**Background**
We supply motion units to builders of assembly and handling machines, who bolt them in and add their own tooling. They need a compact, air-driven guided slide for short pressing, pushing, lifting and placing moves. It may be mounted in any direction.

**Goals**
- Travel of 50.8 mm, never less and at most 2.5 mm more.
- Payload of 6.5 kg at the tool face. At full travel that payload may shift the face sideways by 0.2 mm at most, guide play included.
- At 6 bar, at least 250 N outward and 220 N on the return, after friction.
- Speeds up to 1.2 m/s without payload and 0.35 m/s with the full payload, stopping without outside help.
- If the machine dumps its air, the payload may fall through the whole travel. Nothing may break.
- A worn drive can be exchanged as a unit, with the guides left in place.

**Constraints**
- Filtered air, 10 bar at most, through two fixed 1/8 NPT ports. Dry indoor use.
- Fully extended, no more than 235 mm long, 135 mm wide and 42 mm high. Mass under 1.7 kg.
- Machine side: two 5/16 in screws 47.6 mm apart and two 1/4 in dowels 108 mm apart, all on one line across the slide.
- Tool side: a pattern 47.6 mm wide and 19.05 mm high, centred on the line of thrust, with two 5/16 in dowels above and two 5/16-18 screws below.
- About 1,500 a year. This is a middle-priced product: cost matters, but not ahead of guiding accuracy.

---

Three cases govern this slide. The payload hangs sideways at full travel: 6.5 kg is 64 N at the tool face. The air pushes with up to 10 bar. And the payload falls when the air is dumped. I estimate 0.57 kg of moving parts, so 7.07 kg falls 50.8 mm against about 20 N of seal friction: (69 − 20) × 0.0508 = 2.5 J. On a short elastic stop I estimate a peak of 4.3 kN. That is far above any air force, so it sizes every joint along the thrust line, in both directions.

**Where the cylinder goes**

At 6 bar a 20 mm bore gives only 188 N. A 25.4 mm bore has 507 mm², so it gives 304 N out and, less the 7.9 mm rod, about 274 N back. After friction that leaves about 284 and 254 N.

A cylinder stacked on the guides makes the slide over 70 mm high, against 42 allowed. Beside the guides it pushes off centre, and the 4.3 kN knock would rack the bearings. Behind a solid 72 mm guide block it brings the extended length to about 259 mm, against 235. So I cut a notch into the block from the rear and seat the cylinder on a 24.5 mm web between the guides. That saves 47.5 mm, and the thrust stays central.

The width follows: a 47.6 mm notch, and on each side a 6.4 mm wall, a 22.2 mm bearing bore and a 7.9 mm outer wall. That makes 120.65 mm.

I keep the cylinder separate from the body. Boring it into the body would save screws, but a worn bore would then scrap the guides.

**Keeping the tool face still**

Two 1/2 in hardened shafts run in two ball bushings each. The bushing centres are 32.8 mm apart, and the tool face reaches 95.9 mm ahead of the front pair. Each shaft has I = 1,269 mm⁴, so bending gives 64 × 95.9² × 128.7 / (3 × 205,000 × 2,538) = 0.05 mm. The 0.02 mm of play adds 0.07 mm at the face, for 0.12 mm in all. Shafts of 3/8 in on the same bearing centres would give 0.22 mm. Plain bushings need more running clearance, and play grows on its way out to the face.

The front bushings carry 64 × 128.7 / 32.8 = 251 N between them, about a quarter of what two of this size usually carry.

Play this small makes spacing critical. In body and tool plate alike, one guide bore lies within a 0.03 mm zone of the other. If both err fully in opposite ways, the shafts bend by about 0.01 mm, so every slide is stroked by hand before it ships.

The shafts are 147.5 mm long. At the end of travel they still pass right through the rear bushings.

**Body and tool plate**

The body is 6061-T6. In steel it would weigh about 0.9 kg more and break the mass limit. At 1,500 a year an extrusion die is worthwhile: the profile is sawn to length, then bored, notched and anodised. The notch corners have a 5.2 mm radius, so a stout cutter can work through the full 38.1 mm. A snap ring in the middle of each guide bore stops both bushings, and push-in retainers close the mouths. The two base dowels take the knock at 2,150 N each, or 2,150 / (6.35 × 8) = 42 MPa on the hole wall.

The tool plate is milled from 6061-T6 flat bar, 119.5 × 32 × 23 mm. Set screws would mark the ground shafts and push them off centre. Instead, each end is slit into its shaft hole and pinched by a 1/4-20 screw.

**The rod and its two screws**

The rod end is clamped to the plate by a 10-32 screw from the tool face. Its 5.2 mm hole gives 0.18 mm of float each way, so the rod finds its own centre before the screw is tightened and the guides don't fight the cylinder.

At 3.5 N m the screw pulls 3.5 / (0.2 × 0.00483) = 3.6 kN. The seat is 24 mm², so a return knock adds up to at most (3.6 + 4.3) kN / 24 = about 330 MPa. I take 360 as the limit for 6061-T6 under a screw. An outward knock exceeds the 3.6 kN preload and opens this joint for an instant. The screw itself then sees about 330 MPa, which is modest for an alloy cap screw, and a locking patch keeps it from turning.

At the piston the seat is only 20.3 mm² and the preload 4.7 kN. The same sum gives about 440 MPa, so the piston is 7075-T6.

The rod is 42CrMo4, ground and hard chromed. Its wrench flats stay ahead of the seal at every position.

**Cylinder and stops**

Head and cap are turned from 35 mm square 6061-T6 bar, then milled and tapped. The tube is drawn aluminium, bored, hard anodised and polished for the lip seals. Its 3.3 mm wall sees only 1 × 12.7 / 3.3 = 3.8 MPa at 10 bar.

Four 8-32 tie rods hold the stack. At 1.1 N m each nut gives 1.3 kN, or 5.3 kN in all, so a 4.3 kN return knock doesn't part the cap from the tube. The four web screws see it as 4,300 / (4 × 9.0) = 119 MPa. The tie rods are wire with rolled threads. The sleeve nuts are turned and sink into the cap, standing out by 1 mm.

A urethane washer in each end block stops the piston. Metal stops would repeat better, but would pass on a much higher peak. A normal stop brings 0.5 × 0.57 × 1.2² = 0.41 J bare, or 0.5 × 7.07 × 0.35² = 0.43 J loaded. The washers stand 2 mm proud. With a 13.4 mm piston in a 78 mm tube, travel is 78 − 2 × 6.5 − 13.4 = 51.6 mm. Drawn in, the plate stays 1.7 mm off the body, which leaves the washer room to give.

Bushings, shafts, rings, seals, washers and screws are all bought. Both ports stand still and face up, so no hose flexes. There is no electric part.

**Putting it together and taking it apart**

The cylinder is built first. The rod enters the head from the front, piston end first, so its flats never cross the seal. Then come piston, tube, tie rods, cap and nuts. The body gets its stop rings, bushings and retainers. The cylinder's nose centres in the web and four screws hold it. Plate and shafts follow, the clamps are tightened, and the rod screw is tightened last.

To change a cylinder, the plate is pulled out, the rod screw and the four web screws are removed, and the cylinder leaves through the open notch. Tooling that covers the rod screw must come off first.

**Check against the brief**

- Travel: 51.6 mm nominal, with 0.8 mm in hand below and 1.7 mm above. On a working stroke the washers give 0.8 mm at each end, which leaves 0.1 mm above for scatter, so the upper limit isn't shown. The part tolerances must be added up and the piston's length set to suit.
- Sideways shift: 0.12 mm calculated, without the give of the balls; to be tested.
- Force: met, about 284 N out and 254 N back against 250 and 220 N, taking 20 N of friction.
- Speed and stopping: to be tested. Full payload at 1.2 m/s carries 5.1 J and is abuse, so the machine must throttle.
- Falling payload: not shown. The rod's seat in the plate has under a tenth in hand, on an estimated peak. Peak and preload are to be measured before release; if they add up to over 8.6 kN, the plate must be 7075-T6 too.
- Exchange of the drive: met.
- 10 bar and 1/8 NPT ports: the tube is amply strong; the ports are to be tested with fittings in. Only 1.2 mm of wall stands beside each port thread, so fittings mustn't be overtightened. The thread is drilled 9.1 mm, which flattens its crests, so fittings need sealing compound.
- Size: met, 211.5 × 120.7 × 38.1 mm against 235 × 135 × 42.
- Mass: about 1.5 kg estimated; to be weighed.
- Machine and tool patterns: met, with screws 47.6 mm and dowels 108 mm apart on one line, and 47.6 × 19.05 mm at the tool.
- Any direction: met; upright, the weaker 254 N lifts 69 N. Dry indoor use suits the uncoated shafts.
- Volume: met by an extruded profile and bar work, with no casting tools. Price: not costed.

One trade-off remains. The soft stops give slightly under thrust, so end positions repeat less closely than on metal. One hazard stays open: the plate closes on the body with full force. The machine must guard that gap, and the buyer has yet to agree to this and to the throttling.

design.py (build123d, millimetres) builds the pieces and their assembly, and ends with product, the parts list, where each made piece names the folder of its shop programs. Its other words: bodies: what moves as one, the first standing still; joins: how the copies of a body hold; joints: a tree, each at 0 in the pose drawn; loose: taken away before the rest moves; flexible: thin and springy; stops: copies that meet at the end of a range; cables: drawn only; order: each copy with the way it comes from, and how far; show: about six seconds of the product at work; stands: false if it is held, hung or bolted down; mounted: what a wall, door or bench holds; in_place: wound, tied or threaded where it sits; carries: the load of its use; yearly: how many are made in a year; spec: the ratings, loads, sizes and flows of such a product; drives: what moves each axis; tools: tool points with their payload; tolerances: datums, sizes and fits that matter, by piece.

FILE: design.py
"""Guided pneumatic slide: 1 in bore, 2 in travel, two 1/2 in shafts in ball bushings."""

import math

from build123d import *


# Travel
STROKE = 50.8  # 2 in
OVERTRAVEL = 0.8  # outward, so that no slide of a lot falls short of its stroke
HOME_GAP = 1.7  # tool plate to body, drawn in
GAP = HOME_GAP + STROKE
WORKING_BAR, TOP_BAR = 6, 10
PAYLOAD_KG = 6.5
KNOCK = 4300  # newtons on a bumper when the payload falls through the stroke with the air dumped; a working stroke ends with about 2000

# Threads: major diameter, pitch, tap drill
INCH = 25.4
TIE_THREAD, TIE_PITCH, TIE_DRILL = 4.17, INCH / 32, 3.5  # No. 8-32 UNC
ROD_THREAD, ROD_PITCH, ROD_DRILL = 4.83, INCH / 32, 4.1  # No. 10-32 UNF
CLAMP_THREAD, CLAMP_PITCH, CLAMP_DRILL = 6.35, INCH / 20, 5.1  # 1/4-20 UNC
TOOL_THREAD, TOOL_PITCH, TOOL_DRILL = 7.94, INCH / 18, 6.6  # 5/16-18 UNC
PORT_THREAD, PORT_PITCH = 10.24, INCH / 27  # 1/8-27 NPT, ASME B1.20.1; the tap cuts the 1:16 taper, and the thread is drawn plain at its size in the face
PORT_DRILL = 9.1  # the smallest hole that the mill taps to this size; the standard's 8.7 gives fuller crests, and compound fills the difference
LEAD_IN = 0.4  # chamfer at the mouths of holes
EDGE = 0.3  # chamfer on outside edges

# Body
BODY_L, BODY_W, BODY_H = 72, 120.65, 38.1
AXIS_Z = BODY_H / 2
BODY_BEVEL = 1
SHAFT_SPAN = 82.55
GUIDE_ZONE = 0.03  # position of one guide's bore to the other, in body and tool plate; all are bored, since ball bushings have next to no play
FLUTE_W, FLUTE_DEPTH, FLUTE_FLANK = 9.6, 0.6, 0.7  # shallow grooves of the extrusion
FLUTE_INNER_Y = 11.3
WEB, NOTCH_W, NOTCH_R = 24.5, 47.6, 5.2
GUIDE_BORE = 22.225  # H7 housing of a 1/2 in ball bushing
STOP_GROOVE_D, STOP_GROOVE_W = 23.65, 1.2  # in the middle of each bore, for a 7/8 in snap ring
MOUNT_X, MOUNT_SPAN = 15, 47.6
MOUNT_HOLE, MOUNT_CBORE, MOUNT_CBORE_DEPTH = 8.7, 13, 12  # for 5/16 in socket head cap screws
BASE_DOWEL, BASE_DOWEL_SPAN, BASE_DOWEL_DEPTH = 6.35, 108, 8  # 1/4 in dowels underneath take the knock of the stops
BASE_DOWEL_DRILL, BASE_DOWEL_DRILL_DEPTH = 6.1, 9
PILOT_BORE = 16  # H7, bored with the guides; takes the cylinder's nose
TIE_CLEAR = 4.5
SCREW_CBORE, SCREW_CBORE_DEPTH = 8, 7  # cylinder screws in the front face

# Tool plate
PLATE_W, PLATE_H, PLATE_T = 119.5, 32, 23
SHAFT_HOLE = 12.7
SLIT = 1
CLAMP_SPAN = 106.4
CLAMP_CLEAR, CLAMP_CBORE, CLAMP_CBORE_DEPTH = 6.8, 10.3, 8.5
TOOL_SPAN, TOOL_RISE = 47.6, 19.05  # dowel holes above, tapped holes below
DOWEL_HOLE = 7.94  # for 5/16 in dowel pins
ROD_CLEAR = 5.2  # the rod finds its own centre, within 0.18, before its screw is tightened
ROD_CBORE, ROD_CBORE_DEPTH = 9, 8  # in the tool face

# Guides
SHAFT_D = SHAFT_HOLE - 0.02  # class L shafting
SHAFT_L = PLATE_T + GAP + BODY_L
SHAFT_CHAMFER = 0.8
BUSH_ID, BUSH_L = 12.7, 31.75  # 1/2 x 7/8 x 1-1/4 in ball bushing
BUSH_OD = 22.22  # as sold; a push fit in the anodised bore
BUSH_GROOVE_D, BUSH_GROOVE_W, BUSH_GROOVE_SPAN = 20.8, 1.2, 23.4
BALL_D, BALL_STEP, BALL_ROWS, BALLS_IN_ROW = 2.4, 2.6, 5, 9  # loaded rows
RACE_D = 17.3
CAGE_ID, CAGE_END_D, CAGE_END_L, CAGE_LIP = 13.4, 18.4, 2, 1
STOP_RING_ID, STOP_RING_T, STOP_RING_GAP = 19.6, 1.07, 7  # each bushing is pressed in from its own end up to this ring
BUSH_SET_BACK = (BODY_L - STOP_RING_T) / 2 - BUSH_L
RETAINER_ID, RETAINER_RIM, RETAINER_T = 16.5, 20, 0.4  # the rim bears on the bushing's steel sleeve
RETAINER_OD = GUIDE_BORE + 0.2  # free size: the prongs spring back and bite into the bore
PRONGS, PRONG_GAP, PRONG_RISE = 6, 5.5, 0.6

# Cylinder tube and end blocks
BORE = 25.4  # 1 in
TUBE_OD, TUBE_L = 32, 78
TUBE_LEAD, TUBE_LEAD_L = 0.6, 1.2  # eases the seals in
BLOCK, BLOCK_R = 35, 0.8
HEAD_L, CAP_L = 19, 12.7
TIE_SQUARE = 26.2
SPIGOT_D, SPIGOT_L = BORE - 0.1, 4.5
TUBE_RING_ID, TUBE_RING_CORD = 21.95, 1.78  # AS568-020
RING_GROOVE_D, RING_GROOVE_W = 22.6, 2.5
BUMPER_ID, BUMPER_OD, BUMPER_T = 12.7, 19.05, 6.35  # 1/2 x 3/4 x 1/4 in
BUMPER_PROUD = 2  # it gives 0.8 on a working stroke, and takes 6 J before the piston meets metal
POCKET_D, POCKET_DEPTH = BUMPER_OD, BUMPER_T - BUMPER_PROUD  # at its floor
POCKET_THROAT = 18.4  # the pocket is a dovetail, and the bumper swells out behind its throat
AIR_SLOT_L, AIR_SLOT_W, AIR_SLOT_DEPTH = 21, 3, POCKET_DEPTH + 0.8  # lets air round the bumper and over the whole piston
PORT_BACK = 6.35  # from the end of the tube
PORT_MOUTH = 10.5
PORT_THREAD_L = 10  # to the tip of a short-projection taper tap: 8.1 of full thread, where a fitting needs 6.9 and a turn of tolerance
CAP_PORT_DEPTH = 11.5
HEAD_PORT_DEPTH = 14  # opens into the room round the rod
FEED_D, FEED_OFFSET = 4, 2.2  # hole in the floor of the cap's port, set off toward the tube
FEED_DEPTH = BLOCK / 2 + 1
DUCT_D, DUCT_DEPTH = 5, SPIGOT_L + PORT_BACK  # along the axis of the cap
NOSE_D, NOSE_L = PILOT_BORE - 0.08, 7  # a slip fit that centres the cylinder between the guides
LIP_D, LIP_L = 9.8, 1  # holds the rod seal in; the wiper stands out through it, and a worn seal is hooked out this way
GLAND_D, GLAND_L = 11.1, 3.5
ROD_BUSH_SEAT, ROD_BUSH_L = 12.7, 9.5  # 5/16 x 1/2 x 3/8 in sleeve bearing, which ends short of the port
AIR_ROOM_D = 13.5  # round the rod behind the bushing, which passes the port's edge without touching it
ROD_BUSH_ID, ROD_BUSH_OD = 7.97, 12.75  # as sold; the bore closes to 7.93 when it is pressed in
ROD_SEAL_L, WIPER_D, WIPER_L = 3.2, 9.5, 1.5

# Tie rods and their nuts
TIE_D, TIE_THREAD_L = 3.6, 12  # wire at the pitch diameter of 8-32 UNC
TIE_CREST = 4.15  # of the thread as rolled
TIE_IN_HEAD, TIE_IN_NUT = 8, 5.5
SLEEVE_D, SLEEVE_L, SLEEVE_CROWN = 6.8, 9.5, 0.7
SLEEVE_CBORE, SLEEVE_CBORE_DEPTH = 7, 8.5
SLEEVE_HEX, SLEEVE_HEX_DEPTH = 3.97, 3.5  # 5/32 in key
TIE_L = TIE_IN_HEAD + TUBE_L + CAP_L - SLEEVE_CBORE_DEPTH + TIE_IN_NUT

# Piston
PISTON_D = 25
PISTON_L = TUBE_L - 2 * (SPIGOT_L + BUMPER_PROUD) - STROKE - OVERTRAVEL
PISTON_LAND, CUP_GROOVE_W, BAND_GROOVE_W = 1, 3.5, 2.5
CUP_ID, CUP_L = 19.05, 3.2  # 3/4 x 1 x 1/8 in U-cup
CUP_FLARE, CUP_LIP_AT = 0.25, 0.85  # by how much each lip is pressed back, and at what share of the height
BAND_ID, BAND_T, BAND_W, BAND_GAP = 22.15, 1.57, 2.3, 1.5  # 1/16 x 3/32 in strip
BAND_OD = BAND_ID + 2 * BAND_T
ROD_HOLE = 7.94  # 5/16 in pilot in the piston
PISTON_PILOT_L = 4.2
PISTON_CBORE, PISTON_CBORE_DEPTH = 8.5, 5.2
ROD_RING_ID, ROD_RING_CORD = 7.5, 1
PILOT_GROOVE_D, PILOT_GROOVE_W, PILOT_GROOVE_AT = 9.5, 1.3, 2.2  # from the mouth of the pilot to its middle

# Places along the slide, from the front of the body
TUBE_X = WEB + HEAD_L
CAP_X = TUBE_X + TUBE_L
BUMPER_X = TUBE_X + SPIGOT_L + BUMPER_PROUD
PISTON_X = BUMPER_X + OVERTRAVEL
GLAND_X = WEB - NOSE_L + LIP_L

# Piston rod
CHROME = 0.015
ROD_D = ROD_HOLE - 0.04 - 2 * CHROME  # as ground; 7.9 over its chrome
ROD_L = GAP + PISTON_X + PISTON_PILOT_L
ROD_THREAD_L, ROD_DRILL_DEPTH = 12, 14  # both ends are tapped
SEAT_CHAMFER = 0.15  # on the faces that the rod's screws clamp; the rod keeps 24 mm2 on the plate
FLATS, FLAT_START, FLAT_L = 6.35, 1.5, 7  # for a 1/4 in wrench

# Bought fasteners: thread, length, head diameter, head height, key
CLAMP_SCREW = (CLAMP_THREAD, 22.2, 9.5, 6.35, 4.76)  # ASME B18.3, 1/4-20 x 7/8
CYLINDER_SCREW = (TIE_THREAD, 25.4, 6.85, 4.15, 3.57)  # ASME B18.3, 8-32 x 1
ROD_SCREW_HEAD = (7.92, 4.83, 3.97)
ROD_SCREW = (ROD_THREAD, 25.4, *ROD_SCREW_HEAD)  # ASME B18.3, 10-32 x 1, tightened to 3.5 N m
PISTON_SCREW = (ROD_THREAD, 12.7, *ROD_SCREW_HEAD)  # ASME B18.3, 10-32 x 1/2, tightened to 4.5 N m

# Shipping plug and label
PLUG_FLANGE, PLUG_WALL, PLUG_DEPTH = 16, 0.7, 6
PLUG_D, PLUG_GRIP_L, PLUG_TIP_D = PORT_THREAD, 3.5, 8.6  # the crests of the port's thread bite into it
PLUG_STEP_D, PLUG_STEP_DEPTH, PLUG_STEM_D, PLUG_DIMPLE = 6.5, 1.5, 3.5, 1.8  # a step inside the cup, and the stem that it is pulled by
PLUG_LIFT = 30  # as it is pulled out
LABEL_X, LABEL_L, LABEL_ARC, LABEL_T = 63, 32, 100, 0.1

ON_FLOOR = (Align.CENTER, Align.CENTER, Align.MIN)
HANGING = (Align.CENTER, Align.CENTER, Align.MAX)
SIDES = (-1, 1)
TIE_PLACES = [(u * TIE_SQUARE / 2, v * TIE_SQUARE / 2) for u, v in ((-1, -1), (1, -1), (1, 1), (-1, 1))]
FLUTE_PLACES = (-SHAFT_SPAN / 2, -FLUTE_INNER_Y, FLUTE_INNER_Y, SHAFT_SPAN / 2)
CUP_SET_BACK = PISTON_LAND + CUP_GROOVE_W / 2
CUP_GROOVES = (CUP_SET_BACK, PISTON_L - CUP_SET_BACK)
PISTON_GROOVES = [(CUP_GROOVES[0], CUP_ID, CUP_GROOVE_W), (PISTON_L / 2, BAND_ID, BAND_GROOVE_W), (CUP_GROOVES[1], CUP_ID, CUP_GROOVE_W)]


def half_section(points):
    """A sketch of (radius, height) corners, to be revolved about z."""
    with BuildSketch(Plane.XZ) as sketch:
        Polygon(*points, align=None)
    return sketch.sketch


def chamfered_hole(d, depth, lead_in=LEAD_IN):
    """A flat-bottomed hole with a 90 degree lead-in, at the current locations."""
    CounterSinkHole(d / 2, d / 2 + lead_in, depth, 90)


def body_outline():
    """Corners (y, z) of the body's extrusion."""
    y, z = BODY_W / 2, BODY_H / 2
    top = [(-y, z - BODY_BEVEL), (-y + BODY_BEVEL, z)]
    for middle in FLUTE_PLACES:
        left, right = middle - FLUTE_W / 2, middle + FLUTE_W / 2
        top += [(left, z), (left + FLUTE_FLANK, z - FLUTE_DEPTH), (right - FLUTE_FLANK, z - FLUTE_DEPTH), (right, z)]
    top += [(y - BODY_BEVEL, z), (y, z - BODY_BEVEL)]
    return [(u, -v) for u, v in top] + top[::-1]


def make_body():
    """Origin on the rod's axis in the front face."""
    front = Plane((0, 0, 0), x_dir=(0, -1, 0), z_dir=(-1, 0, 0))
    rear = Plane.YZ.offset(BODY_L)
    top = Plane.XY.offset(BODY_H / 2)
    with BuildPart() as body:
        with BuildSketch(Plane.YZ):
            Polygon(*body_outline(), align=None)
        extrude(amount=BODY_L)
        # Notch for the cylinder
        with BuildSketch():
            with Locations((WEB, 0)):
                RectangleRounded(BODY_L, NOTCH_W, NOTCH_R, align=(Align.MIN, Align.CENTER))
        extrude(amount=BODY_H, both=True, mode=Mode.SUBTRACT)
        # Bushing bores
        for face in (front, rear):
            with Locations(face), GridLocations(SHAFT_SPAN, 0, 2, 1):
                chamfered_hole(GUIDE_BORE, BODY_L)
        # Grooves for the rings that stop the bushings
        with BuildSketch(Plane.YZ.offset(BODY_L / 2)):
            with GridLocations(SHAFT_SPAN, 0, 2, 1):
                Circle(STOP_GROOVE_D / 2)
        extrude(amount=STOP_GROOVE_W / 2, both=True, mode=Mode.SUBTRACT)
        # Pilot bore and screw holes for the cylinder
        for face in (front, Plane.YZ.offset(WEB)):
            with Locations(face):
                chamfered_hole(PILOT_BORE, WEB)
        with Locations(front), Locations(*TIE_PLACES):
            Hole(TIE_CLEAR / 2, WEB)
            chamfered_hole(SCREW_CBORE, SCREW_CBORE_DEPTH)
        # Mounting holes
        with Locations(top), Locations(*[(MOUNT_X, side * MOUNT_SPAN / 2) for side in SIDES]):
            Hole(MOUNT_HOLE / 2, BODY_H)
            chamfered_hole(MOUNT_CBORE, MOUNT_CBORE_DEPTH)
        # Dowel holes and lead-ins of the mounting face
        with Locations(-Location((MOUNT_X, 0, -BODY_H / 2))):
            with GridLocations(0, BASE_DOWEL_SPAN, 1, 2):
                Hole(BASE_DOWEL_DRILL / 2, BASE_DOWEL_DRILL_DEPTH)
                chamfered_hole(BASE_DOWEL, BASE_DOWEL_DEPTH)
            with GridLocations(0, MOUNT_SPAN, 1, 2):
                chamfered_hole(MOUNT_HOLE, BODY_H)
    return body.part


def make_tool_plate():
    """Origin on the rod's axis in the rear face; the tool face looks to -x."""
    front = Plane((-PLATE_T, 0, 0), x_dir=(0, -1, 0), z_dir=(-1, 0, 0))
    top = Plane((-PLATE_T / 2, 0, PLATE_H / 2))
    with BuildPart() as plate:
        Box(PLATE_T, PLATE_W, PLATE_H, align=(Align.MAX, Align.CENTER, Align.CENTER))
        chamfer(plate.faces().filter_by(Axis.X).edges(), EDGE)
        for face in (Plane.YZ, front):
            with Locations(face):
                with GridLocations(SHAFT_SPAN, 0, 2, 1):
                    chamfered_hole(SHAFT_HOLE, PLATE_T)
                # Tooling holes: two dowels above two screws
                with Locations((0, TOOL_RISE / 2)), GridLocations(TOOL_SPAN, 0, 2, 1):
                    chamfered_hole(DOWEL_HOLE, PLATE_T)
                with Locations((0, -TOOL_RISE / 2)), GridLocations(TOOL_SPAN, 0, 2, 1):
                    chamfered_hole(TOOL_THREAD, PLATE_T)
        # Counterbored hole for the rod screw; its rear edge is left square as the rod's seat
        with Locations(front):
            chamfered_hole(ROD_CBORE, ROD_CBORE_DEPTH)
            with Locations((0, 0, -ROD_CBORE_DEPTH)):
                chamfered_hole(ROD_CLEAR, PLATE_T, SEAT_CHAMFER)
        # Pinch clamps: a slit into each shaft hole, and a screw across it
        with Locations(top), GridLocations(0, CLAMP_SPAN, 1, 2):
            Hole(CLAMP_THREAD / 2, PLATE_H)
            Hole(CLAMP_CLEAR / 2, PLATE_H / 2)
            chamfered_hole(CLAMP_CBORE, CLAMP_CBORE_DEPTH, EDGE)
        with Locations((-PLATE_T / 2, 0, 0)), GridLocations(0, PLATE_W, 1, 2):
            Box(PLATE_T, PLATE_W - SHAFT_SPAN, SLIT, mode=Mode.SUBTRACT)
    return plate.part


def make_guide_shaft():
    with BuildPart() as shaft:
        Cylinder(SHAFT_D / 2, SHAFT_L, align=ON_FLOOR)
        chamfer(shaft.edges().filter_by(GeomType.CIRCLE), SHAFT_CHAMFER)
    return shaft.part


def end_block(length, port_depth):
    """What head and cap share. Origin in the face that the tube seats on; the spigot points to +z, the port to +y."""
    port = Plane((0, BLOCK / 2, -PORT_BACK), x_dir=(1, 0, 0), z_dir=(0, 1, 0))
    with BuildPart() as block:
        with BuildSketch():
            RectangleRounded(BLOCK, BLOCK, BLOCK_R)
        extrude(amount=-length)
        # Spigot with its O-ring groove, the bumper's pocket and the air slot
        Cylinder(SPIGOT_D / 2, SPIGOT_L, align=ON_FLOOR)
        chamfer(block.faces().sort_by(Axis.Z)[-1].edges(), LEAD_IN)
        with BuildSketch(Plane.XY.offset(SPIGOT_L / 2)):
            Circle(BORE / 2)
            Circle(RING_GROOVE_D / 2, mode=Mode.SUBTRACT)
        extrude(amount=RING_GROOVE_W / 2, both=True, mode=Mode.SUBTRACT)
        with Locations((0, 0, SPIGOT_L)):
            Cone(POCKET_THROAT / 2, POCKET_THROAT / 2 + LEAD_IN, LEAD_IN, align=HANGING, mode=Mode.SUBTRACT)
        with Locations((0, 0, SPIGOT_L - POCKET_DEPTH)):
            Cone(POCKET_D / 2, POCKET_THROAT / 2, POCKET_DEPTH - LEAD_IN, align=ON_FLOOR, mode=Mode.SUBTRACT)
        with BuildSketch(Plane.XY.offset(SPIGOT_L)):
            SlotOverall(AIR_SLOT_L, AIR_SLOT_W)
        extrude(amount=-AIR_SLOT_DEPTH, mode=Mode.SUBTRACT)
        # 1/8 NPT port
        with Locations(port):
            Hole(PORT_DRILL / 2, port_depth)
            chamfered_hole(PORT_THREAD, PORT_THREAD_L, (PORT_MOUTH - PORT_THREAD) / 2)
    return block.part


def make_head():
    nose_end = -HEAD_L - NOSE_L
    seat_floor = nose_end + LIP_L + GLAND_L
    seat_mouth = seat_floor + ROD_BUSH_L + LEAD_IN
    blank = end_block(HEAD_L, HEAD_PORT_DEPTH)
    with BuildPart() as head:
        add(blank)
        # Nose that centres the cylinder in the body
        with Locations((0, 0, nose_end)):
            Cylinder(NOSE_D / 2, NOSE_L, align=ON_FLOOR)
        chamfer(head.faces().sort_by(Axis.Z)[0].edges(), LEAD_IN)
        # Air room, bushing seat, seal gland and lip
        with Locations((0, 0, seat_mouth)):
            Cylinder(AIR_ROOM_D / 2, SPIGOT_L - seat_mouth, align=ON_FLOOR, mode=Mode.SUBTRACT)
            chamfered_hole(ROD_BUSH_SEAT, seat_mouth - seat_floor)
            Hole(LIP_D / 2)
        with Locations((0, 0, seat_floor)):
            chamfered_hole(GLAND_D, GLAND_L, EDGE)
        # Tapped through: tie rods from behind, cylinder screws from the front
        for face in (Location(), -Location((0, 0, -HEAD_L))):
            with Locations(face), Locations(*TIE_PLACES):
                chamfered_hole(TIE_THREAD, HEAD_L, EDGE)
    return head.part


def make_cap():
    feed = Plane((0, BLOCK / 2, FEED_OFFSET - PORT_BACK), x_dir=(1, 0, 0), z_dir=(0, 1, 0))
    blank = end_block(CAP_L, CAP_PORT_DEPTH)
    with BuildPart() as cap:
        add(blank)
        # Air way from the port's floor to the middle of the spigot
        with Locations((0, 0, SPIGOT_L)):
            Hole(DUCT_D / 2, DUCT_DEPTH)
        with Locations(feed):
            Hole(FEED_D / 2, FEED_DEPTH)
        # Holes for the tie rods, with the sleeve nuts sunk in from behind
        with Locations(*TIE_PLACES):
            chamfered_hole(TIE_CLEAR, CAP_L, EDGE)
        with Locations(-Location((0, 0, -CAP_L))), Locations(*TIE_PLACES):
            chamfered_hole(SLEEVE_CBORE, SLEEVE_CBORE_DEPTH, EDGE)
    return cap.part


def make_tube():
    inner, outer = BORE / 2, TUBE_OD / 2
    wall = half_section([
        (inner + TUBE_LEAD, 0), (outer, 0), (outer, TUBE_L), (inner + TUBE_LEAD, TUBE_L),
        (inner, TUBE_L - TUBE_LEAD_L), (inner, TUBE_LEAD_L)])
    with BuildPart() as tube:
        revolve(wall, Axis.Z)
    return tube.part


def make_tie_rod():
    """Wire whose rolled threads stand above the shank."""
    with BuildPart() as rod:
        Cylinder(TIE_D / 2, TIE_L, align=ON_FLOOR)
        with Locations((0, 0, 0), (0, 0, TIE_L - TIE_THREAD_L)):
            Cylinder(TIE_CREST / 2, TIE_THREAD_L, align=ON_FLOOR)
        ends = rod.faces().sort_by(Axis.Z)
        chamfer(ends[0].edges() + ends[-1].edges(), LEAD_IN)
    return rod.part


def make_sleeve_nut():
    """Stands on its seat; the key socket is on top."""
    with BuildPart() as nut:
        Cylinder(SLEEVE_D / 2, SLEEVE_L, align=ON_FLOOR)
        chamfer(nut.faces().sort_by(Axis.Z)[-1].edges(), SLEEVE_CROWN)
        chamfer(nut.faces().sort_by(Axis.Z)[0].edges(), EDGE)
        with Locations(-Location()):
            chamfered_hole(TIE_THREAD, SLEEVE_L, EDGE)
        with BuildSketch(Plane.XY.offset(SLEEVE_L)):
            RegularPolygon(SLEEVE_HEX / 2, 6, major_radius=False)
        extrude(amount=-SLEEVE_HEX_DEPTH, mode=Mode.SUBTRACT)
    return nut.part


def make_piston():
    """Stands on the face that the rod enters"""
    with BuildPart() as piston:
        Cylinder(PISTON_D / 2, PISTON_L, align=ON_FLOOR)
        chamfer(piston.edges().filter_by(GeomType.CIRCLE), EDGE)
        # Grooves for two U-cups, with the wear band between them
        for middle, root, width in PISTON_GROOVES:
            with BuildSketch(Plane.XY.offset(middle)):
                Circle(BORE / 2)
                Circle(root / 2, mode=Mode.SUBTRACT)
            extrude(amount=width / 2, both=True, mode=Mode.SUBTRACT)
        # Pilot for the rod, with the groove of its static seal
        with Locations(-Location()):
            chamfered_hole(ROD_HOLE, PISTON_PILOT_L)
        with Locations((0, 0, PILOT_GROOVE_AT)):
            Cylinder(PILOT_GROOVE_D / 2, PILOT_GROOVE_W, mode=Mode.SUBTRACT)
        # Counterbored hole for the piston screw
        with Locations((0, 0, PISTON_L)):
            chamfered_hole(PISTON_CBORE, PISTON_CBORE_DEPTH, EDGE)
            with Locations((0, 0, -PISTON_CBORE_DEPTH)):
                chamfered_hole(ROD_CLEAR, PISTON_L, SEAT_CHAMFER)
    return piston.part


def make_piston_rod():
    """Stands on the end that meets the tool plate; the piston end is up."""
    with BuildPart() as rod:
        Cylinder(ROD_D / 2, ROD_L, align=ON_FLOOR)
        chamfer(rod.faces().sort_by(Axis.Z)[0].edges(), SEAT_CHAMFER)
        chamfer(rod.faces().sort_by(Axis.Z)[-1].edges(), EDGE)
        # A tapped hole in each end
        with Locations(-Location(), Location((0, 0, ROD_L))):
            Hole(ROD_DRILL / 2, ROD_DRILL_DEPTH)
            chamfered_hole(ROD_THREAD, ROD_THREAD_L, SEAT_CHAMFER)
        # Wrench flats
        with BuildSketch(Plane.XY.offset(FLAT_START)):
            with GridLocations(0, FLATS + ROD_D, 1, 2):
                Rectangle(ROD_D, ROD_D)
        extrude(amount=FLAT_L, mode=Mode.SUBTRACT)
    return rod.part


def make_ball_bushing():
    """Hardened sleeve of a ball bushing, with its loaded ball rows, about its middle."""
    with BuildPart() as sleeve:
        Cylinder(BUSH_OD / 2, BUSH_L)
        chamfer(sleeve.edges().filter_by(GeomType.CIRCLE), EDGE)
        Hole(RACE_D / 2)
        with Locations(*[(0, 0, side * BUSH_L / 2) for side in SIDES]):
            Cylinder(CAGE_END_D / 2, 2 * CAGE_END_L, mode=Mode.SUBTRACT)
        with BuildSketch(*[Plane.XY.offset(side * BUSH_GROOVE_SPAN / 2) for side in SIDES]):
            Circle(BUSH_OD)
            Circle(BUSH_GROOVE_D / 2, mode=Mode.SUBTRACT)
        extrude(amount=BUSH_GROOVE_W / 2, both=True, mode=Mode.SUBTRACT)
        with PolarLocations((BUSH_ID + BALL_D) / 2, BALL_ROWS, start_angle=90):
            with Locations(*[(0, 0, (k - (BALLS_IN_ROW - 1) / 2) * BALL_STEP) for k in range(BALLS_IN_ROW)]):
                Sphere(BALL_D / 2, rotation=(0, 0, 180))
    return sleeve.part


def make_bushing_cage():
    """Ball cage of the bushing, with a wiping end ring on each side."""
    end = BUSH_L / 2
    half = [
        (CAGE_ID / 2, end - CAGE_LIP), (BUSH_ID / 2, end - CAGE_LIP), (BUSH_ID / 2, end - EDGE), (BUSH_ID / 2 + EDGE, end),
        (CAGE_END_D / 2, end), (CAGE_END_D / 2, end - CAGE_END_L), (RACE_D / 2, end - CAGE_END_L)]
    wall = half_section(half + [(r, -z) for r, z in half[::-1]])
    with BuildPart() as cage:
        revolve(wall, Axis.Z)
        with PolarLocations((BUSH_ID + BALL_D) / 2, BALL_ROWS, start_angle=90):
            Box(2 * BALL_D, BALL_STEP, BALLS_IN_ROW * BALL_STEP, mode=Mode.SUBTRACT)
    return cage.part


def make_stop_ring():
    """Snap ring as it lies in its groove, about its middle"""
    with BuildPart() as ring:
        Cylinder(STOP_GROOVE_D / 2, STOP_RING_T)
        Hole(STOP_RING_ID / 2)
        with Locations((0, STOP_GROOVE_D / 2, 0)):
            Box(STOP_RING_GAP, STOP_GROOVE_D / 2, STOP_RING_T, mode=Mode.SUBTRACT)
    return ring.part


def make_retainer():
    """Push-in ring; it lies on z = 0, and its prongs lean up toward the mouth of the bore."""
    inner, rim, tip = RETAINER_ID / 2, RETAINER_RIM / 2, RETAINER_OD / 2
    dish = half_section([
        (inner, 0), (rim, 0), (tip, PRONG_RISE), (tip, PRONG_RISE + RETAINER_T), (rim, RETAINER_T), (inner, RETAINER_T)])
    with BuildPart() as ring:
        revolve(dish, Axis.Z)
        with BuildSketch():
            with PolarLocations(tip, PRONGS):
                Rectangle(RETAINER_OD - RETAINER_RIM, PRONG_GAP)
            Circle(rim, mode=Mode.SUBTRACT)
        extrude(amount=PRONG_RISE + RETAINER_T, mode=Mode.SUBTRACT)
    return ring.part


def u_cup(inner_d, outer_d, height):
    """Corners of a lip seal's section: heel on z = 0, open upward, its lips flared as moulded."""
    inner, outer = inner_d / 2, outer_d / 2
    width = outer - inner
    heel, lip = width / 16, width / 3
    return [
        (inner + heel, 0), (outer - heel, 0), (outer + CUP_FLARE, CUP_LIP_AT * height), (outer, height), (outer - lip / 2, height),
        (outer - lip, height / 2), (inner + lip, height / 2), (inner + lip / 2, height), (inner, height), (inner - CUP_FLARE, CUP_LIP_AT * height)]


def make_piston_seal():
    section = half_section(u_cup(CUP_ID, BORE, CUP_L))
    with BuildPart() as seal:
        revolve(section, Axis.Z)
    return seal.part


def make_rod_seal():
    """U-cup with a wiping lip that stands out beyond its heel."""
    rod = ROD_D / 2
    wiper = [(rod + CUP_FLARE, 0), (rod - CUP_FLARE / 2, -WIPER_L), (rod + CUP_FLARE, -WIPER_L), (WIPER_D / 2, 0)]
    section = half_section(u_cup(ROD_D, GLAND_D, ROD_SEAL_L)[1:] + wiper)
    with BuildPart() as seal:
        revolve(section, Axis.Z)
    return seal.part


def make_bumper():
    """Urethane washer; it stands on the face that the piston meets"""
    with BuildPart() as bumper:
        Cylinder(BUMPER_OD / 2, BUMPER_T, align=ON_FLOOR)
        Hole(BUMPER_ID / 2)
    return bumper.part


def make_wear_band():
    with BuildPart() as band:
        Cylinder(BAND_OD / 2, BAND_W)
        Hole(BAND_ID / 2)
        with Locations((0, BAND_OD / 2, 0)):
            Box(BAND_GAP, BAND_OD / 2, BAND_W, mode=Mode.SUBTRACT)
    return band.part


def make_rod_bushing():
    with BuildPart() as bushing:
        Cylinder(ROD_BUSH_OD / 2, ROD_BUSH_L, align=ON_FLOOR)
        Hole(ROD_BUSH_ID / 2)
        chamfer(bushing.edges().filter_by(GeomType.CIRCLE), EDGE)
    return bushing.part


def make_o_ring(bore, cord):
    with BuildPart() as ring:
        Torus((bore + cord) / 2, cord / 2)
    return ring.part


def make_cap_screw(thread, length, head_d, head_h, key):
    with BuildPart() as screw:
        Cylinder(head_d / 2, head_h, align=ON_FLOOR)
        Cylinder(thread / 2, length, align=HANGING)
        ends = screw.faces().sort_by(Axis.Z)
        chamfer(ends[0].edges() + ends[-1].edges(), thread / 10)
        with BuildSketch(Plane.XY.offset(head_h)):
            RegularPolygon(key / 2, 6, major_radius=False)
        extrude(amount=-head_h / 2, mode=Mode.SUBTRACT)
    return screw.part


def make_shipping_plug():
    """Tapered cup whose flange lies on z = 0."""
    grip, tip = PLUG_D / 2, PLUG_TIP_D / 2
    outside = half_section([
        (0, -PLUG_DEPTH), (tip, -PLUG_DEPTH), (grip, -PLUG_GRIP_L), (grip, 0),
        (PLUG_FLANGE / 2, 0), (PLUG_FLANGE / 2, PLUG_WALL), (0, PLUG_WALL)])
    with BuildPart() as plug:
        revolve(outside, Axis.Z)
        with Locations((0, 0, PLUG_WALL)):
            Hole(grip - PLUG_WALL, PLUG_STEP_DEPTH)
            Hole(PLUG_STEP_D / 2, PLUG_DEPTH)
            Cylinder(PLUG_STEM_D / 2, PLUG_DEPTH, align=HANGING)
            Hole(PLUG_DIMPLE / 2, PLUG_STEP_DEPTH)
    return plug.part


def make_label():
    """Blank film as it lies on the tube, centred on +y."""
    with BuildPart() as label:
        with BuildSketch(Plane.XZ.rotated((0, 0, 90 - LABEL_ARC / 2))):
            with Locations((TUBE_OD / 2, 0)):
                Rectangle(LABEL_T, LABEL_L, align=Align.MIN)
        revolve(axis=Axis.Z, revolution_arc=LABEL_ARC)
    return label.part


def along(x, y=0, z=0, way=1):
    """A place beside the rod's axis: the piece's z points to +x or -x, and its y points up."""
    return Location(Plane((x, y, AXIS_Z + z), x_dir=(0, way, 0), z_dir=(way, 0, 0)))


SHAFT_YS = [side * SHAFT_SPAN / 2 for side in SIDES]
BUSH_XS = [BODY_L / 2 + side * (STOP_RING_T + BUSH_L) / 2 for side in SIDES]
CLAMP_SEAT_Z = AXIS_Z + PLATE_H / 2 - CLAMP_CBORE_DEPTH
PORT_Z = AXIS_Z + BLOCK / 2

if __name__ == "__main__":
    shaft, stop_ring, retainer = make_guide_shaft(), make_stop_ring(), make_retainer()
    bushing, cage = make_ball_bushing(), make_bushing_cage()
    tie_rod, sleeve_nut, piston_seal = make_tie_rod(), make_sleeve_nut(), make_piston_seal()
    clamp_screw, cylinder_screw = make_cap_screw(*CLAMP_SCREW), make_cap_screw(*CYLINDER_SCREW)
    tube_ring, bumper = make_o_ring(TUBE_RING_ID, TUBE_RING_CORD), make_bumper()
    assembly = Compound(children=[
        Location((0, 0, AXIS_Z)) * make_body(),  # Body-1
        *[along(x, y) * bushing for x in BUSH_XS for y in SHAFT_YS],  # Ball bushing
        *[along(x, y) * cage for x in BUSH_XS for y in SHAFT_YS],  # Bushing cage
        *[along(BODY_L / 2, y) * stop_ring for y in SHAFT_YS],  # Stop ring
        *[along(BUSH_SET_BACK, y, way=-1) * retainer for y in SHAFT_YS],  # Retainer
        *[along(BODY_L - BUSH_SET_BACK, y) * retainer for y in SHAFT_YS],  # Retainer
        *[along(SCREW_CBORE_DEPTH, y, z, -1) * cylinder_screw for y, z in TIE_PLACES],  # Cylinder screw
        along(TUBE_X) * make_head(),  # Head-1
        along(GLAND_X) * make_rod_seal(),  # Rod seal-1
        along(GLAND_X + GLAND_L) * make_rod_bushing(),  # Rod bushing-1
        along(TUBE_X + SPIGOT_L / 2) * tube_ring,  # Tube O-ring-1
        along(BUMPER_X, way=-1) * bumper,  # Bumper-1
        along(TUBE_X) * make_tube(),  # Tube-1
        along(PISTON_X + PISTON_L + STROKE) * bumper,  # Bumper-2
        along(CAP_X - SPIGOT_L / 2) * tube_ring,  # Tube O-ring-2
        along(CAP_X, way=-1) * make_cap(),  # Cap-1
        *[along(TUBE_X - TIE_IN_HEAD, y, z) * tie_rod for y, z in TIE_PLACES],  # Tie rod
        *[along(CAP_X + CAP_L - SLEEVE_CBORE_DEPTH, y, z) * sleeve_nut for y, z in TIE_PLACES],  # Sleeve nut
        Location((TUBE_X - PORT_BACK, 0, PORT_Z)) * make_shipping_plug(),  # Shipping plug-1
        along(LABEL_X) * make_label(),  # Label-1
        along(-GAP) * make_piston_rod(),  # Piston rod-1
        along(PISTON_X + PILOT_GROOVE_AT) * make_o_ring(ROD_RING_ID, ROD_RING_CORD),  # Piston O-ring-1
        along(PISTON_X) * make_piston(),  # Piston-1
        along(PISTON_X + PISTON_L - PISTON_CBORE_DEPTH) * make_cap_screw(*PISTON_SCREW),  # Piston screw-1
        along(PISTON_X + CUP_GROOVES[0] + CUP_GROOVE_W / 2, way=-1) * piston_seal,  # Piston seal-1
        along(PISTON_X + CUP_GROOVES[1] - CUP_GROOVE_W / 2) * piston_seal,  # Piston seal-2
        along(PISTON_X + PISTON_L / 2) * make_wear_band(),  # Wear band-1
        Location((-GAP, 0, AXIS_Z)) * make_tool_plate(),  # Tool plate-1
        *[along(-GAP - PLATE_T, y) * shaft for y in SHAFT_YS],  # Guide shaft
        *[Location((-GAP - PLATE_T / 2, side * CLAMP_SPAN / 2, CLAMP_SEAT_Z)) * clamp_screw for side in SIDES],  # Clamp screw
        along(-GAP - PLATE_T + ROD_CBORE_DEPTH, way=-1) * make_cap_screw(*ROD_SCREW),  # Rod screw-1
    ])


def thread(male, d, pitch, start, end):
    return {"male": male, "d": d, "pitch": round(pitch, 3), "from": list(start), "to": list(end)}


def copies(name, *numbers):
    return [f"{name}-{n}" for n in numbers]


FORWARD, BACK, UP = [-1, 0, 0], [1, 0, 0], [0, 0, 1]
ALUMINIUM = "aluminium 6061-T6"
BALL_BUSHING = "linear ball bushing 1/2 x 7/8 x 1-1/4 in, sealed"
PUSH_AREA = math.pi / 4 * BORE**2
PULL_AREA = PUSH_AREA - math.pi / 4 * ROD_D**2
TOOL_POINT = [-GAP - PLATE_T, 0, AXIS_Z]

product = {
    "name": "Guided pneumatic slide, 1 in bore x 2 in travel",
    "yearly": 1500,
    "pieces": {
        "Body": {"folder": "body", "material": ALUMINIUM, "finish": "anodised aluminium"},
        "Tool plate": {"folder": "tool_plate", "material": ALUMINIUM, "finish": "anodised aluminium"},
        "Head": {"folder": "head", "material": ALUMINIUM, "finish": "#aeb2b0 anodised aluminium", "threads": [
            thread(False, TIE_THREAD, TIE_PITCH, (x, y, 0), (x, y, -HEAD_L)) for x, y in TIE_PLACES]},
        "Cap": {"folder": "cap", "material": ALUMINIUM, "finish": "#aeb2b0 anodised aluminium"},
        "Tube": {"folder": "tube", "material": ALUMINIUM, "finish": "hard anodised aluminium"},
        "Tie rod": {"folder": "tie_rod", "material": "bolt steel 23MnB4", "finish": "blackened steel", "threads": [
            thread(True, TIE_CREST, TIE_PITCH, (0, 0, z), (0, 0, z + TIE_THREAD_L)) for z in (0, TIE_L - TIE_THREAD_L)]},
        "Sleeve nut": {"folder": "sleeve_nut", "material": "free-cutting steel 11SMnPb30", "finish": "zinc steel", "threads": [
            thread(False, TIE_THREAD, TIE_PITCH, (0, 0, 0), (0, 0, SLEEVE_L - SLEEVE_HEX_DEPTH))]},
        "Piston": {"folder": "piston", "material": "aluminium 7075-T6", "finish": "aluminium"},
        "Piston rod": {"folder": "piston_rod", "material": "alloy steel 42CrMo4", "finish": "chrome", "threads": [
            thread(False, ROD_THREAD, ROD_PITCH, (0, 0, z), (0, 0, z + ROD_THREAD_L)) for z in (0, ROD_L - ROD_THREAD_L)]},
        "Guide shaft": {"bought": f"linear shaft 1/2 in class L, case hardened to 60 HRC and ground, cut to {SHAFT_L} and chamfered", "material": "hardened shaft steel", "finish": "ground steel"},
        "Ball bushing": {"bought": BALL_BUSHING, "material": "bearing steel 100Cr6", "finish": "steel"},
        "Bushing cage": {"bought": BALL_BUSHING, "material": "acetal (POM)", "finish": "black plastic"},
        "Stop ring": {"bought": "constant-section internal snap ring for a 7/8 in bore", "material": "spring steel", "finish": "blackened steel", "flexible": True},
        "Retainer": {"bought": "push-in internal retaining ring for a 7/8 in bore", "material": "spring steel", "finish": "blackened steel", "flexible": True},
        "Bumper": {"bought": "polyurethane bumper washer 1/2 x 3/4 x 1/4 in, 95 Shore A", "material": "TPU", "finish": "#c9b86a plastic"},
        "Rod bushing": {"bought": "oil-filled sleeve bearing SAE 841, 5/16 x 1/2 x 3/8 in", "material": "sintered bronze", "finish": "bronze"},
        "Rod seal": {"bought": "NBR rod seal and wiper 5/16 x 7/16 x 1/8 in", "material": "rubber NBR", "finish": "black rubber"},
        "Piston seal": {"bought": "NBR U-cup lip seal 3/4 x 1 x 1/8 in", "material": "rubber NBR", "finish": "black rubber"},
        "Wear band": {"bought": "split wear ring, filled PTFE, 1 x 7/8 x 3/32 in", "material": "PTFE", "finish": "#6b5a48 plastic", "flexible": True},
        "Tube O-ring": {"bought": f"ORING {TUBE_RING_ID}x{TUBE_RING_CORD}", "material": "rubber NBR"},
        "Piston O-ring": {"bought": f"ORING {ROD_RING_ID}x{ROD_RING_CORD}", "material": "rubber NBR"},
        "Clamp screw": {"bought": "socket head cap screw ASME B18.3 1/4-20 x 7/8 in, nylon locking patch", "material": "alloy steel 42CrMo4", "finish": "blackened steel", "threads": [
            thread(True, CLAMP_THREAD, CLAMP_PITCH, (0, 0, 0), (0, 0, -CLAMP_SCREW[1]))]},
        "Cylinder screw": {"bought": "socket head cap screw ASME B18.3 8-32 x 1 in, nylon locking patch", "material": "alloy steel 42CrMo4", "finish": "blackened steel", "threads": [
            thread(True, TIE_THREAD, TIE_PITCH, (0, 0, 0), (0, 0, -CYLINDER_SCREW[1]))]},
        "Rod screw": {"bought": "socket head cap screw ASME B18.3 10-32 x 1 in, nylon locking patch", "material": "alloy steel 42CrMo4", "finish": "blackened steel", "threads": [
            thread(True, ROD_THREAD, ROD_PITCH, (0, 0, 0), (0, 0, -ROD_SCREW[1]))]},
        "Piston screw": {"bought": "socket head cap screw ASME B18.3 10-32 x 1/2 in, adhesive locking patch", "material": "alloy steel 42CrMo4", "finish": "blackened steel", "threads": [
            thread(True, ROD_THREAD, ROD_PITCH, (0, 0, 0), (0, 0, -PISTON_SCREW[1]))]},
        "Shipping plug": {"bought": "wide-flange tapered plug for 1/8 NPT", "material": "LDPE", "finish": "translucent white plastic"},
        "Label": {"bought": "self-adhesive polyester label 32 x 28", "material": "PET", "finish": "#d8d8dc plastic"},
    },
    "tolerances": {
        "Body": {"features": [{"at": [BUSH_XS[0], SHAFT_YS[1], 0], "d": GUIDE_BORE, "size": "H7", "position": GUIDE_ZONE}]},
        "Tool plate": {"features": [{"at": [-PLATE_T / 2, SHAFT_YS[1], 0], "d": SHAFT_HOLE, "size": "H7", "position": GUIDE_ZONE}]},
    },
    "bodies": {
        "frame": ["Body-1"],
        "plug": ["Shipping plug-1"],
        "carriage": [
            "Tool plate-1", *copies("Guide shaft", 1, 2), *copies("Clamp screw", 1, 2), "Rod screw-1", "Piston rod-1",
            "Piston-1", "Piston screw-1", "Piston O-ring-1", *copies("Piston seal", 1, 2), "Wear band-1"],
    },
    "joins": [
        *[[copy, "Tool plate-1", "clamp"] for copy in copies("Guide shaft", 1, 2)],
        *[[copy, "Body-1", "snap"] for copy in copies("Stop ring", 1, 2)],
        *[[copy, "Body-1", "press"] for copy in copies("Retainer", 1, 2, 3, 4)],
        # The bushings are a push fit, size on size once the bore is anodised; stop rings and retainers hold them, and they need no clocking
        *[[copy, "Body-1", "press"] for copy in copies("Ball bushing", 1, 2, 3, 4)],
        ["Rod bushing-1", "Head-1", "press"],
        ["Bumper-1", "Head-1", "press"],
        ["Bumper-2", "Cap-1", "press"],
        ["Label-1", "Tube-1", "glue"],
    ],
    "joints": [
        # The plate closes on the body with the full thrust: the machine guards that gap.
        {"name": "travel", "type": "slide", "on": "frame", "moves": "carriage", "at": [0, 0, AXIS_Z], "axis": FORWARD, "range": [-STROKE, OVERTRAVEL]},
        # No axis: the plug is pulled out before the port is piped.
        {"name": "plug", "type": "slide", "on": "frame", "moves": "plug", "at": [TUBE_X - PORT_BACK, 0, PORT_Z], "axis": UP, "range": [0, PLUG_LIFT], "loose": True},
    ],
    "stops": [
        {"joint": "travel", "at": OVERTRAVEL, "between": ["Piston-1", "Bumper-1"]},
        {"joint": "travel", "at": -STROKE, "between": ["Piston-1", "Bumper-2"]},
    ],
    # Pressure times area on the return stroke, the weaker one; outward 304 and 507 N. The seals take about 20 N of it.
    # The bumpers take 0.45 J at every stroke: the bare carriage at the top speed, or the full payload throttled to 350 mm/s.
    # The payload let loose at the top speed (5.1 J) stops on them with about 7.5 kN, under the rod screws' proof load of 12.4 kN.
    "drives": [{
        "joint": "travel", "by": ["Tube-1", "Piston-1"], "rated": int(PULL_AREA * WORKING_BAR / 10), "peak": int(PULL_AREA * TOP_BAR / 10),
        "speed": 1200, "brake": False}],
    "tools": [{"on": "Tool plate-1", "at": TOOL_POINT, "payload_kg": PAYLOAD_KG}],
    # Supply: air at 1.4 to 10 bar from the machine's 5/2 valve, to the cap's port (out) and the head's port (back).
    # The machine's stop button dumps that air. The slide has no electric part.
    "cables": [],
    "order": [
        {"group": "piston and seals", "steps": [
            {"put": ["Piston-1"]},
            {"put": ["Piston O-ring-1"], "from": FORWARD, "travel": 10},
            {"put": ["Piston seal-1"], "from": FORWARD, "travel": 15},
            {"put": ["Wear band-1"], "in_place": "opened"},
            {"put": ["Piston seal-2"], "from": BACK, "travel": 15},
        ]},
        {"group": "cap and ring", "steps": [
            {"put": ["Cap-1"]},
            {"put": ["Tube O-ring-2"], "from": FORWARD, "travel": 10},
            {"put": ["Bumper-2"], "from": FORWARD, "travel": 10},
        ]},
        {"group": "cylinder", "steps": [
            {"put": ["Head-1"]},
            {"put": ["Rod seal-1"], "from": BACK, "travel": 35},
            {"put": ["Rod bushing-1"], "from": BACK, "travel": 35},
            {"put": ["Tube O-ring-1"], "from": BACK, "travel": 10},
            {"put": ["Bumper-1"], "from": BACK, "travel": 10},
            {"put": ["Piston rod-1"], "from": FORWARD, "travel": 45},  # piston end first, so that the flats never pass the seal
            {"put": ["@piston and seals"], "from": BACK, "travel": 15},
            {"put": ["Piston screw-1"], "from": BACK, "travel": 25},  # the rod is held by its flats
            {"put": ["Tube-1"], "from": BACK, "travel": 30},
            {"put": ["Label-1"], "from": UP, "travel": 20},
            {"put": copies("Tie rod", 1, 2, 3, 4), "from": BACK, "travel": 95},
            {"put": ["@cap and ring"], "from": BACK, "travel": 25},
            {"put": copies("Sleeve nut", 1, 2, 3, 4), "from": BACK, "travel": 15},
        ]},
        {"put": ["Body-1"]},
        {"put": copies("Stop ring", 1, 2), "from": FORWARD, "travel": 45},  # pushed through a tapered sleeve until they snap in
        {"put": copies("Ball bushing", 1, 2) + copies("Bushing cage", 1, 2), "from": FORWARD, "travel": 40},
        {"put": copies("Retainer", 1, 2), "from": FORWARD, "travel": 10},
        {"put": copies("Ball bushing", 3, 4) + copies("Bushing cage", 3, 4), "from": BACK, "travel": 40},
        {"put": copies("Retainer", 3, 4), "from": BACK, "travel": 10},
        {"put": ["@cylinder"], "from": BACK, "travel": 155},
        {"put": copies("Cylinder screw", 1, 2, 3, 4), "from": FORWARD, "travel": 40},
        {"put": ["Tool plate-1"], "from": FORWARD, "travel": 30},
        {"put": copies("Guide shaft", 1, 2), "from": FORWARD, "travel": 155},
        {"put": copies("Clamp screw", 1, 2), "from": UP, "travel": 35},
        {"put": ["Rod screw-1"], "from": FORWARD, "travel": 35},  # tightened last, with the plate drawn in until the flats just show
        {"put": ["Shipping plug-1"], "from": UP, "travel": 15},
    ],
    "show": [
        {"move": {"plug": PLUG_LIFT}, "seconds": 0.5},
        {"move": {"travel": -STROKE}, "seconds": 1.25},
        {"move": {"travel": OVERTRAVEL}, "seconds": 1.25},
        {"move": {"travel": -STROKE}, "seconds": 0.75},
        {"move": {"travel": OVERTRAVEL}, "seconds": 0.75},
        {"move": {"travel": -STROKE}, "seconds": 0.75},
        {"move": {"travel": OVERTRAVEL}, "seconds": 0.75},
    ],
    "stands": False,
    "mounted": ["Body-1"],
    "carries": [{"on": ["Tool plate-1"], "newtons": 65}],
    "spec": {
        "grams": 1500,
        "size": [211, 121, 38],
        "mates": [["Head-1", "1/8 NPT"], ["Cap-1", "1/8 NPT"], ["Body-1", f"holes {MOUNT_SPAN}"], ["Tool plate-1", "5/16-18"]],
        "loads": [
            {"in": "Tube-1", "bar": TOP_BAR},
            {"on": "Tool plate-1", "newtons": round(PUSH_AREA * TOP_BAR / 10), "way": BACK, "at": TOOL_POINT},
            *[{"on": "Tool plate-1", "newtons": KNOCK, "way": way, "at": TOOL_POINT} for way in (FORWARD, BACK)],
        ],
        "flows": [
            {"of": "air", "bar": TOP_BAR, "bore": 3, "open": {"travel": 0},
             "in": [CAP_X + PORT_BACK, 0, PORT_Z - 1], "out": [CAP_X - SPIGOT_L - STROKE / 2, 0, AXIS_Z]},
            {"of": "air", "bar": TOP_BAR, "bore": 2, "open": {"plug": PLUG_LIFT, "travel": -STROKE},
             "in": [TUBE_X - PORT_BACK, 0, PORT_Z - 1], "out": [PISTON_X + STROKE / 2, 0, AXIS_Z + BORE / 3]},
        ],
    },
}
